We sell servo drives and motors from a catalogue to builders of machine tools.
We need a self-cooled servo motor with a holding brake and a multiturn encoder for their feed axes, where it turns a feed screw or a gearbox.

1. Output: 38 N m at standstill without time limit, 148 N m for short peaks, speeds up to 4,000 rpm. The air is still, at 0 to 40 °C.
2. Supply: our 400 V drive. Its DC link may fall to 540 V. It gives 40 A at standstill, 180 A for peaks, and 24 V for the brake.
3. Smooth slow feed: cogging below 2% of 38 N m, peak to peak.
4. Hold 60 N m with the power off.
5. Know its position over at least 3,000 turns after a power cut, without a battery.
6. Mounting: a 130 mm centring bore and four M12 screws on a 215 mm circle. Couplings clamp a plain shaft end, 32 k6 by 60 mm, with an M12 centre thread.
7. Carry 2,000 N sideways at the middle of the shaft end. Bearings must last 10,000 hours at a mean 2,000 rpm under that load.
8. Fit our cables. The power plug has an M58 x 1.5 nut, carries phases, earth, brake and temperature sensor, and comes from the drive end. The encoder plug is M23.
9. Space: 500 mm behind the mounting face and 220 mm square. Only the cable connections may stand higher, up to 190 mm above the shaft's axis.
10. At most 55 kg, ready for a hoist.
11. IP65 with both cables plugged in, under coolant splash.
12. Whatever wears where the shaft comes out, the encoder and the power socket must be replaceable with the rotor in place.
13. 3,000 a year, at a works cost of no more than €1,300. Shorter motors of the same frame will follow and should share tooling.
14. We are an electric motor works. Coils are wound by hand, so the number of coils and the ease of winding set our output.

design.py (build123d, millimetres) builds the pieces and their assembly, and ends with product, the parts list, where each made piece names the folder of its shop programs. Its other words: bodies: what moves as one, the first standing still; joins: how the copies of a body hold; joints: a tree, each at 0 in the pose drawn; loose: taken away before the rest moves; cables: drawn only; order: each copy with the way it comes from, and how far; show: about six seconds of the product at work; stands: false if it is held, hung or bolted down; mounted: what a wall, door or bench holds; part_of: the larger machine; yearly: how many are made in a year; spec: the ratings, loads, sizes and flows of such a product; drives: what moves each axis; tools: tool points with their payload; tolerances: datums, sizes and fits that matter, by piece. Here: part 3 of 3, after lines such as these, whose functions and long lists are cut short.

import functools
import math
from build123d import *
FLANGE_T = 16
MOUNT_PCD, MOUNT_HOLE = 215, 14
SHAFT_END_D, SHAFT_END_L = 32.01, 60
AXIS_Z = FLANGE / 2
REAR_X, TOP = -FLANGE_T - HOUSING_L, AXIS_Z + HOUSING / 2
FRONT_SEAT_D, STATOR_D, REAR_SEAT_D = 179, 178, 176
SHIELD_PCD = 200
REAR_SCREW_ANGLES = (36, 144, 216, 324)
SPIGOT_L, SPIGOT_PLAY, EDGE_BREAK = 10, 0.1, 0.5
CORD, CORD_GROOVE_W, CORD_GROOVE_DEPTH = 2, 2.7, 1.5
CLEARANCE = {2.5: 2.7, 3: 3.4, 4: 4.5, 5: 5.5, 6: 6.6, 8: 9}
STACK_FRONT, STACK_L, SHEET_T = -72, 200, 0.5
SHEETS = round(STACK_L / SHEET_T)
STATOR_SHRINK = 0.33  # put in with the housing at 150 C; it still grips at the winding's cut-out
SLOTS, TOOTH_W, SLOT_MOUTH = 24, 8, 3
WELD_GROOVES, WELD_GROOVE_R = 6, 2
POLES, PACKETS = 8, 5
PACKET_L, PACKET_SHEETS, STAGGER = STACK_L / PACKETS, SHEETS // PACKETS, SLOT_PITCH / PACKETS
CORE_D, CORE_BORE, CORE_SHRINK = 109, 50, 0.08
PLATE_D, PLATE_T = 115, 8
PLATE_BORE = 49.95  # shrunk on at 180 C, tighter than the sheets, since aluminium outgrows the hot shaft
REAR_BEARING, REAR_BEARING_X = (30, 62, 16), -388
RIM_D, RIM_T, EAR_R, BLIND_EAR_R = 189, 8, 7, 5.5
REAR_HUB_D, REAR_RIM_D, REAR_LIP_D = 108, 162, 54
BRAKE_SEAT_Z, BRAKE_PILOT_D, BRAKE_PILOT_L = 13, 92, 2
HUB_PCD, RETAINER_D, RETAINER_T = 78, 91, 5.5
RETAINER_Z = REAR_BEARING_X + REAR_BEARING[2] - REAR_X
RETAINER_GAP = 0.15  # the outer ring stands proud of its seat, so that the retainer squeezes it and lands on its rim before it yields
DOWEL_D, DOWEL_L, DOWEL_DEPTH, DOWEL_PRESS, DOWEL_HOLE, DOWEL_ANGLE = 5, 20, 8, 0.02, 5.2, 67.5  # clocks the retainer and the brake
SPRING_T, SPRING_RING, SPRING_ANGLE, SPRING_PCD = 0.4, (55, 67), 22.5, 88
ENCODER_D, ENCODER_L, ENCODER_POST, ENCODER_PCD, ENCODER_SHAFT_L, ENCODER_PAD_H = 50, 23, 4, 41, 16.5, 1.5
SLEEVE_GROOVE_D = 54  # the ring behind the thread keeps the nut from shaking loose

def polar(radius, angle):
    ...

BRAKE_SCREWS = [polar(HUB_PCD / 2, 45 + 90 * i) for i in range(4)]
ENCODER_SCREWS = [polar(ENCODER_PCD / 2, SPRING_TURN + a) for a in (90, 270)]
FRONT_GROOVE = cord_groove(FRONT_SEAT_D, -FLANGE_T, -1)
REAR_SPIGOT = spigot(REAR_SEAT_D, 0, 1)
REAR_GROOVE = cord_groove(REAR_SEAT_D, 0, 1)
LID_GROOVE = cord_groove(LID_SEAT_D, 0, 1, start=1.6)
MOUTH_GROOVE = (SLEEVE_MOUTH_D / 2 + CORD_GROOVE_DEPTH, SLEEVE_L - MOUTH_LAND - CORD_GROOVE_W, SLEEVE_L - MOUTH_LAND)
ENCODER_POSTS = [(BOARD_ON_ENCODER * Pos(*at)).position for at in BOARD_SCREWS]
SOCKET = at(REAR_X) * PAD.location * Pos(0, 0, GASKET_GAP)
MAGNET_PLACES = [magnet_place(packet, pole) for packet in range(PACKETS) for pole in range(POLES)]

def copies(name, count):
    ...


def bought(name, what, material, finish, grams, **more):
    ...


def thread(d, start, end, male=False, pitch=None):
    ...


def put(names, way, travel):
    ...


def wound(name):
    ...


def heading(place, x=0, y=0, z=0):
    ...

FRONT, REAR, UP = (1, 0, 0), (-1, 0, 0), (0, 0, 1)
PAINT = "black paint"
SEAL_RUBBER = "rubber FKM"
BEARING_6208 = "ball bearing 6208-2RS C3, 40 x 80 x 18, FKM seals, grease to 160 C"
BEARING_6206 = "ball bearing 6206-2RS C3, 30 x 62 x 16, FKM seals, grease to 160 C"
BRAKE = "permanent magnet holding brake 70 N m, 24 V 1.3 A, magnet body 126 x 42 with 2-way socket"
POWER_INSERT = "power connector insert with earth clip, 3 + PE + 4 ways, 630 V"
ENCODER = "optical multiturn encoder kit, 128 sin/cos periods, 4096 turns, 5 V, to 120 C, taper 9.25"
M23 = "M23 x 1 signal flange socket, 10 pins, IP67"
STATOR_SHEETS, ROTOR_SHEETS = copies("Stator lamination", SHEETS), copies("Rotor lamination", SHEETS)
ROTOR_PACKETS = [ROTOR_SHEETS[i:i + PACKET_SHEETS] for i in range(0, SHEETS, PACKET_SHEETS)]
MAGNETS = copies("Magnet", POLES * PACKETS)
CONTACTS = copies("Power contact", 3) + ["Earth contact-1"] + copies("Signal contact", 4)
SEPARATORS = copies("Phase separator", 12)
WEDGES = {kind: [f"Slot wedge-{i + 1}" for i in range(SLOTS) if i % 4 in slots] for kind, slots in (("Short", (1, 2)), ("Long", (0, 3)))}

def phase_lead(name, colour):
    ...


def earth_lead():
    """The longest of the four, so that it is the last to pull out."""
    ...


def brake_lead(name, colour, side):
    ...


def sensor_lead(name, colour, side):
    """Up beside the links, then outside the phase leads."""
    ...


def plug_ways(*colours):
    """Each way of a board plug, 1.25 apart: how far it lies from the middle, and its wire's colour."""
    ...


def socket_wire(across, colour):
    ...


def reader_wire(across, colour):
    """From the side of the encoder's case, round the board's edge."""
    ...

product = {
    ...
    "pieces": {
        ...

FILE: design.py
        **bought("Magnet", "NdFeB arc magnet N38UH, R58 x R54.5 x 36 deg x 39.5, nickel plated", "neodymium", "nickel", 36),
        **bought("Front bearing inner ring", BEARING_6208, "bearing steel 100Cr6", "bright steel", 110),
        **bought("Front bearing outer ring", BEARING_6208, "bearing steel 100Cr6", "bright steel", 260),
        **bought("Rear bearing inner ring", BEARING_6206, "bearing steel 100Cr6", "bright steel", 60),
        **bought("Rear bearing outer ring", BEARING_6206, "bearing steel 100Cr6", "bright steel", 140),
        **bought("Front circlip", "shaft circlip DIN 471 40 x 1.75, groove 37.5 x 1.85", "spring steel", "blackened steel", 6, flexible=True),
        **bought("Brake circlip", "shaft circlip DIN 471 35 x 1.5, groove 33 x 1.6", "spring steel", "blackened steel", 4, flexible=True),
        **bought("Rear circlip", "shaft circlip DIN 471 30 x 1.5, groove 28.6 x 1.6", "spring steel", "blackened steel", 3.2, flexible=True),
        **bought("Wave spring", "wave spring washer for bearing 6208, 79.4 x 69 x 0.8, 4 waves, free height 5.2, 235 N at 3.5", "spring steel", "bright steel", 8),
        **bought("Shaft seal", "rotary shaft seal 38 x 52 x 7, type AS, FKM", "rubber FKM", "#5a3a2a rubber", 15),
        **bought("Brake body", BRAKE, "mild steel S235", "zinc steel", 2150,
                 threads=[thread(6, (*p, -BRAKE_PILOT_L), (*p, 16 - BRAKE_PILOT_L)) for p in BRAKE_SCREWS]),
        **bought("Brake coil", BRAKE, "copper, potted", "copper", 480),
        **bought("Brake socket", BRAKE, "PA6-GF30 V0", "#ecebe6 plastic", 2),
        **bought("Brake plug", "keyed latching plug, 2 ways, 0.75 mm2, 5 A, to 150 C", "PA6-GF30 V0", "#ecebe6 plastic", 3),
        **bought("Brake armature", "armature on keyed hub, bore 35, 126 x 40, supplied loose with the 70 N m holding brake", "mild steel S235", "nitrided grey steel", 1100),
        **bought("Brake shim", "shim ring 35 x 45 x 1, steel, DIN 988; 0.7 to 1.3 as measured", "steel strip, cold rolled", "steel", 4.9),
        **bought("Brake key", "parallel key DIN6885 A 10 x 8 x 32, steel C45", "steel C45", "bright steel", 18.8),
        **bought("Encoder case", ENCODER, "aluminium", "aluminium", 85,
                 threads=[thread(3, (*p, ENCODER_PAD_H), (*p, ENCODER_PAD_H - 7)) for p in ENCODER_SCREWS] + [thread(2.5, p, p + Vector(0, 0, 7)) for p in ENCODER_POSTS]),
        **bought("Encoder shaft", ENCODER, "stainless steel", "bright steel", 28),
        **bought("Encoder socket body", M23, "zinc", PAINT, 48),
        **bought("Encoder socket shell", M23, "brass", "nickel", 17),
        **bought("Socket gasket", "flat seal for M23 flange socket, 26 x 26 x 1", SEAL_RUBBER, "black rubber", 0.5),
        **bought("Socket cap", "push-on protective cap for M23", "LDPE", "#ecebe6 plastic", 2),
        **bought("Shaft guard", "push-on protective cap 32 x 58", "LDPE", "#e0242c plastic", 13),
        **bought("Power insert", POWER_INSERT, "PA6-GF30 V0", "dark grey plastic", 45),
        **bought("Earth clip", POWER_INSERT, "phosphor bronze", "tin", 0.15, flexible=True),
        **bought("Power contact", "crimp pin contact 3.6 mm, 6 mm2, 57 A", "brass", "silver", 5),
        **bought("Earth contact", "crimp pin contact 3.6 mm, 6 mm2, leading, for PE", "brass", "silver", 6.3),
        **bought("Signal contact", "crimp pin contact 2 mm, 0.75 mm2, 10 A", "brass", "gold", 1.4),
        **bought("Earth lug", "bare ring terminal 6 mm2, M5", "copper, tinned", "tin", 2.2),
        **bought("Lifting eye", "eye bolt DIN580 M8, 140 kg, steel C15E", "forged steel C15E", "blackened steel", 47, threads=[thread(8, (0, 0, -13), (0, 0, 0), male=True)]),
        **bought("Earth washer", "spring lock washer M5, DIN 127 B, 5.1 x 9.2 x 1.2", "spring steel", "zinc steel", 0.4),
        **bought("Lock washer", "spring lock washer M8, DIN 7980, square section, 8.1 x 12.7 x 2", "spring steel", PAINT, 1.1),
        **bought("Hood screw", "cheese head screw ISO 14580 M4x16", "steel", PAINT, 2.1, threads=[thread(4, (0, 0, -16), (0, 0, 0), male=True)]),
        "Front O-ring": {"bought": f"ORING {2 * FRONT_GROOVE[0]:g}x{CORD}", "material": SEAL_RUBBER},
        "Rear O-ring": {"bought": f"ORING {2 * REAR_GROOVE[0]:g}x{CORD}", "material": SEAL_RUBBER},
        "Lid O-ring": {"bought": f"ORING {2 * LID_GROOVE[0]:g}x{CORD}", "material": SEAL_RUBBER},
        "Sleeve O-ring": {"bought": f"ORING {SLEEVE_GROOVE_D}x{CORD}", "material": SEAL_RUBBER},
        "Plug O-ring": {"bought": f"ORING {2 * (MOUTH_GROOVE[0] - CORD):g}x{CORD}", "material": SEAL_RUBBER},
        "Brake dowel": {"bought": f"ISO2338 {DOWEL_D}x{DOWEL_L}"},
        "Front screw": {"bought": "ISO4762 M8x25"},
        "Rear screw": {"bought": "ISO4762 M8x30", "finish": PAINT},
        "Lid screw": {"bought": "ISO7045 M4x12", "finish": PAINT},
        "Socket screw": {"bought": "ISO4762 M2.5x8", "finish": PAINT},
        "Brake screw": {"bought": "ISO4762 M6x30"},
        "Retainer screw": {"bought": "ISO4762 M5x20"},
        "Encoder screw": {"bought": "ISO4762 M4x40"},
        "Spring screw": {"bought": "ISO7045 M3x6"},
        "Board screw": {"bought": "ISO7045 M2.5x6"},
        "Base screw": {"bought": "ISO4762 M5x14"},
        "Earth screw": {"bought": "ISO4762 M5x10"},
    },
    "bodies": {
        "frame": ["Housing-1"],
        "rotor": ["Shaft-1", *ROTOR_SHEETS, *MAGNETS, *copies("Balance plate", 2), "Rotor band-1", "Front bearing inner ring-1", "Rear bearing inner ring-1",
                  "Front circlip-1", "Brake circlip-1", "Rear circlip-1", "Brake armature-1", "Brake key-1", *copies("Brake shim", 2), "Encoder shaft-1", "Encoder screw-1"],
        "guard": ["Shaft guard-1"],
    },
    "joins": [
        # The stator's sheets are welded along their six grooves, the rotor's bonded into packets by their varnish.
        *[[*pair, "weld"] for pair in zip(STATOR_SHEETS, STATOR_SHEETS[1:])],
        *[[*pair, "glue"] for packet in ROTOR_PACKETS for pair in zip(packet, packet[1:])],
        *[[sheet, "Housing-1", "press"] for sheet in STATOR_SHEETS],
        *[[sheet, "Shaft-1", "press"] for sheet in ROTOR_SHEETS + copies("Balance plate", 2)],
        *[[magnet, ROTOR_PACKETS[i // POLES][PACKET_SHEETS // 2], "glue"] for i, magnet in enumerate(MAGNETS)],
        ["Rotor band-1", "Magnet-1", "glue"],
        *[[f"Short coil-{k + 1}", f"Slot liner-{(4 * k + side) % SLOTS + 1}", "glue"] for k in range(6) for side in (-2, 1)],
        *[[f"Long coil-{k + 1}", f"Slot liner-{(4 * k + side) % SLOTS + 1}", "glue"] for k in range(6) for side in (0, 3)],
        *[[liner, STATOR_SHEETS[0], "glue"] for liner in copies("Slot liner", SLOTS)],
        *[[f"Slot wedge-{i + 1}", f"{'Long' if i % 4 in (0, 3) else 'Short'} coil-{(i + 2 * (i % 4 == 2)) // 4 % 6 + 1}", "glue"] for i in range(SLOTS)],
        *[[name, f"Short coil-{(i if i < 6 else -i) % 6 + 1}", "glue"] for i, name in enumerate(SEPARATORS)],
        # The links are the coils' own ends, brazed to each other and to the leads, then laced on and impregnated
        *[[name, "Short coil-1", "glue"] for name in copies("Tier separator", 2) + copies("Head tape", 2)],
        ["Coil links-1", "Tier separator-2", "glue"],
        ["Temperature sensor-1", "Long coil-2", "glue"],
        ["Front bearing inner ring-1", "Shaft-1", "press"],
        ["Rear bearing inner ring-1", "Shaft-1", "press"],
        *[[f"{name} circlip-1", "Shaft-1", "snap"] for name in ("Front", "Brake", "Rear")],
        ["Shaft seal-1", "Front shield-1", "press"],
        ["Coupling sleeve-1", "Connector hood-1", "press"],
        *[[contact, "Power insert-1", "snap"] for contact in CONTACTS],
        # Screws without a lock washer are set with threadlocker, but for the base's, which carry earth; only the one that turns is listed
        ["Encoder screw-1", "Shaft-1", "glue"],
        ["Brake coil-1", "Brake body-1", "glue"],
        ["Brake socket-1", "Brake body-1", "glue"],
        ["Brake plug-1", "Brake socket-1", "snap"],
        ["Brake dowel-1", "Rear shield-1", "press"],
        ["Encoder socket shell-1", "Encoder socket body-1", "press"],
        ["Socket cap-1", "Encoder socket shell-1", "press"],
        ["Label-1", "Housing-1", "glue"],
    ],
    "joints": [
        {"name": "shaft", "type": "hinge", "on": "frame", "moves": "rotor", "at": [0, 0, AXIS_Z], "axis": FRONT},
        {"name": "guard", "type": "slide", "on": "rotor", "moves": "guard", "at": [SHAFT_END_L, 0, AXIS_Z], "axis": FRONT, "range": [0, 110], "loose": True},
    ],
    "drives": [{"joint": "shaft", "by": [STATOR_SHEETS[SHEETS // 2], MAGNETS[len(MAGNETS) // 2]], "rated": 38, "peak": 148, "speed": 24000, "brake": True}],
    # The payload is an estimate of the coupling and pinion that hang on the shaft end
    "tools": [{"on": "Shaft-1", "at": [SHAFT_END_L / 2, 0, AXIS_Z], "payload_kg": 10}],
    # Supply, all from the drive controller in its cabinet, which has the fuses and limits each current:
    #   motor    three phases from a 540 to 750 V link, 35 A at standstill, 159 A for seconds: contacts U, V, W, leads of 6 mm2 to the coil links
    #   earth    leading contact PE, 6 mm2 to its own screw on the housing's milled seat; the insert's clip bonds it to the sleeve and so to the hood;
    #            the base is bonded by its screws on bare seats, the encoder socket by its collar, the shields by their turned joint faces
    #   brake    24 V 1.3 A from the drive's brake output: two contacts, 0.75 mm2 to the plug in the brake's socket; without current it holds
    #   sensor   2 mA from the drive's temperature input: two contacts to the KTY84 on the winding
    #   encoder  7 to 12 V 80 mA from the drive's encoder input: M23 socket, eight wires to the board; 5 V from the board to the reader
    #   stop     the drive slows the shaft, drops the brake and cuts the torque
    # The leads are of class 155 and lie folded in the connector: with them the hood lifts 70 and turns over, for crimping and service.
    "cables": [
        phase_lead("U", "black plastic"),
        phase_lead("V", "brown plastic"),
        phase_lead("W", "grey plastic"),
        earth_lead(),
        brake_lead("brake +", "red silicone", -1),
        brake_lead("brake -", "blue silicone", 1),
        sensor_lead("sensor +", "yellow silicone", -1),
        sensor_lead("sensor -", "white silicone", 1),
        *[socket_wire(across, colour) for across, colour in plug_ways("red", "blue", "grey", "green", "white", "brown", "pink", "black")],
        *[reader_wire(across, colour) for across, colour in plug_ways("red", "blue", "white", "pink", "grey", "green")],
    ],
    "order": [
        {"group": "stator", "steps": [
            *[put(sheet, FRONT, 5) for sheet in STATOR_SHEETS],
            put(copies("Slot liner", SLOTS), FRONT, STACK_L + 10),
            *[wound(coil) for coil in copies("Short coil", 6)],
            put(WEDGES["Short"], FRONT, STACK_L + 40),
            put(SEPARATORS[:6], FRONT, 25), put(SEPARATORS[6:], REAR, 25), put("Tier separator-1", FRONT, 10), put("Tier separator-2", REAR, 10),
            *[wound(coil) for coil in copies("Long coil", 6)],
            put(WEDGES["Long"], FRONT, STACK_L + 40),
            wound("Coil links-1"), put("Temperature sensor-1", REAR, 10), wound("Head tape-1"), wound("Head tape-2")]},
        {"put": ["Housing-1"]},
        put("@stator", FRONT, 300),
        *[{"group": f"packet {i + 1}", "steps": [put(sheet, REAR, 5) for sheet in packet]} for i, packet in enumerate(ROTOR_PACKETS)],
        # Bearing, retainer and brake body are screwed to the rear shield in the open, on their pilot and dowel.
        {"group": "rear", "steps": [
            {"put": ["Rear shield-1"]}, put("Rear O-ring-1", FRONT, 15), put("Brake dowel-1", FRONT, 20),
            put(["Rear bearing inner ring-1", "Rear bearing outer ring-1"], FRONT, 30),
            put("Bearing retainer-1", FRONT, 15), put(copies("Retainer screw", 4), REAR, 75),
            put(["Brake body-1", "Brake coil-1", "Brake socket-1"], FRONT, 15), put(copies("Brake screw", 4), REAR, 75)]},
        {"group": "rotor", "steps": [
            {"put": ["Shaft-1"]},
            # A fixture takes each packet by its holes and turns it one step further.
            *[put(name, REAR, 340) for name in ("Balance plate-1", *[f"@packet {i + 1}" for i in range(PACKETS)], "Balance plate-2")],
            *[put(magnet, heading(place, x=1), 10) for magnet, place in zip(MAGNETS, MAGNET_PLACES)],
            wound("Rotor band-1"),
            put(["Front bearing inner ring-1", "Front bearing outer ring-1"], FRONT, 100),
            put("Front circlip-1", FRONT, 85),
            # The shims follow from two depths: bearing shoulder to armature face, and inner ring to pole face with its end play taken up rearward.
            put("Brake shim-1", REAR, 90),
            put("Brake key-1", UP, 12),
            put("Brake armature-1", REAR, 90),
            put("Brake shim-2", REAR, 50),
            put("Brake circlip-1", REAR, 50),
            # The rear group is pressed on by its inner ring, through the shield's lip; a feeler gauge then proves the gap, which lies open all round.
            put("@rear", REAR, 80),
            put("Rear circlip-1", REAR, 45)]},
        put("@rotor", REAR, 450),
        put(copies("Lock washer", 4), REAR, 10),
        put(copies("Rear screw", 4), REAR, 35),
        put("Wave spring-1", FRONT, 85),
        {"group": "front", "steps": [{"put": ["Front shield-1"]}, put("Front O-ring-1", REAR, 25)]},
        put("@front", FRONT, 105),
        put(copies("Front screw", 4), FRONT, 40),
        put("Shaft seal-1", FRONT, 75),
        put("Brake plug-1", UP, 30),
        put("Base gasket-1", UP, 10),
        put("Connector base-1", UP, 20),
        put(copies("Base screw", 4) + ["Earth lug-1"], UP, 85),
        put("Earth washer-1", UP, 85),
        put("Earth screw-1", UP, 85),
        put("Hood gasket-1", UP, 20),
        {"group": "hood", "steps": [
            {"put": ["Connector hood-1"]}, put(["Power insert-1", "Earth clip-1"], FRONT, 40), put("Coupling sleeve-1", FRONT, 35),
            put(["Sleeve O-ring-1", "Plug O-ring-1"], FRONT, 20),
            # The contacts are crimped to their leads first, and latched in with the hood held over the base.
            {"put": CONTACTS, "path": [[-40, 0, 0], [0, 0, -60]]}]},
        put("@hood", UP, 70),
        put(copies("Hood screw", 4), UP, 50),

        {"group": "encoder", "steps": [
            {"put": ["Encoder case-1", "Encoder shaft-1"]}, put("Torque spring-1", FRONT, 20), put(["Spring screw-1", "Spring screw-2"], FRONT, 25),
            put("Encoder board-1", REAR, 10), put(copies("Board screw", 3), REAR, 10)]},
        put("@encoder", REAR, 55),
        put(["Encoder screw-1", "Spring screw-3", "Spring screw-4"], REAR, 60),
        put("Socket gasket-1", heading(SOCKET, z=1), 10),
        put(["Encoder socket body-1", "Encoder socket shell-1"], heading(SOCKET, z=1), 15),
        put(copies("Socket screw", 4), heading(SOCKET, z=1), 45),
        {"group": "lid", "steps": [{"put": ["Encoder lid-1"]}, put("Lid O-ring-1", FRONT, 10)]},
        put("@lid", REAR, 15),
        put(copies("Lid screw", 4), REAR, 20),
        put(copies("Lifting eye", 2) + ["Label-1"], UP, 50),
        put("Socket cap-1", heading(SOCKET, z=1), 15),
        put("Shaft guard-1", FRONT, 65),
    ],
    "show": [
        {"move": {"guard": 110}, "seconds": 1},
        {"move": {"shaft": 90}, "seconds": 0.8},
        {"move": {"shaft": -90}, "seconds": 1},
        {"move": {"shaft": 1080}, "seconds": 3.2, "steady": True},
    ],
    # The three shrink fits, and the depth of the locating bearing's seat from its shoulder
    "tolerances": {
        "Housing": {"features": [{"at": [STATOR_D / 2, 0, STACK_FRONT + FLANGE_T], "size": "JS7"}]},
        "Stator lamination": {"features": [{"at": [*polar((STATOR_D + STATOR_SHRINK) / 2, 180 / WELD_GROOVES), SHEET_T / 2], "size": [-0.06, 0.065]}]},
        "Rotor lamination": {"features": [{"at": [CORE_BORE / 2, 0, SHEET_T / 2], "size": [-0.04, 0.04]}]},
        "Balance plate": {"features": [{"at": [PLATE_BORE / 2, 0, PLATE_T / 2], "size": "H7"}]},
        "Rear shield": {"datums": [[(REAR_LIP_D + REAR_BEARING[1]) / 4, 0, REAR_BEARING_X - REAR_X], [REAR_SPIGOT[0][0], 0, SPIGOT_L / 4],
                                   [*polar(SHIELD_PCD / 2 + CLEARANCE[8] / 2, REAR_SCREW_ANGLES[0]), -RIM_T / 2]],
                        "features": [{"at": [*polar(HUB_PCD / 2, SPRING_ANGLE), RETAINER_Z - RETAINER_GAP], "place": 0.02}]},
    },
    "part_of": "machine tool feed axis",
    "stands": False,
    "mounted": ["Front shield-1"],
    "spec": {
        "grams": 49000, "volts": 400, "ip": 65, "mates": [["Front shield-1", f"PCD {MOUNT_PCD}"], ["Shaft-1", "M12"]],
        "loads": [{"joint": "shaft", "newton_metres": 148}, {"on": "Shaft-1", "newtons": 2000, "way": [0, 0, -1], "at": [SHAFT_END_L / 2, 0, AXIS_Z]}],
    },
}
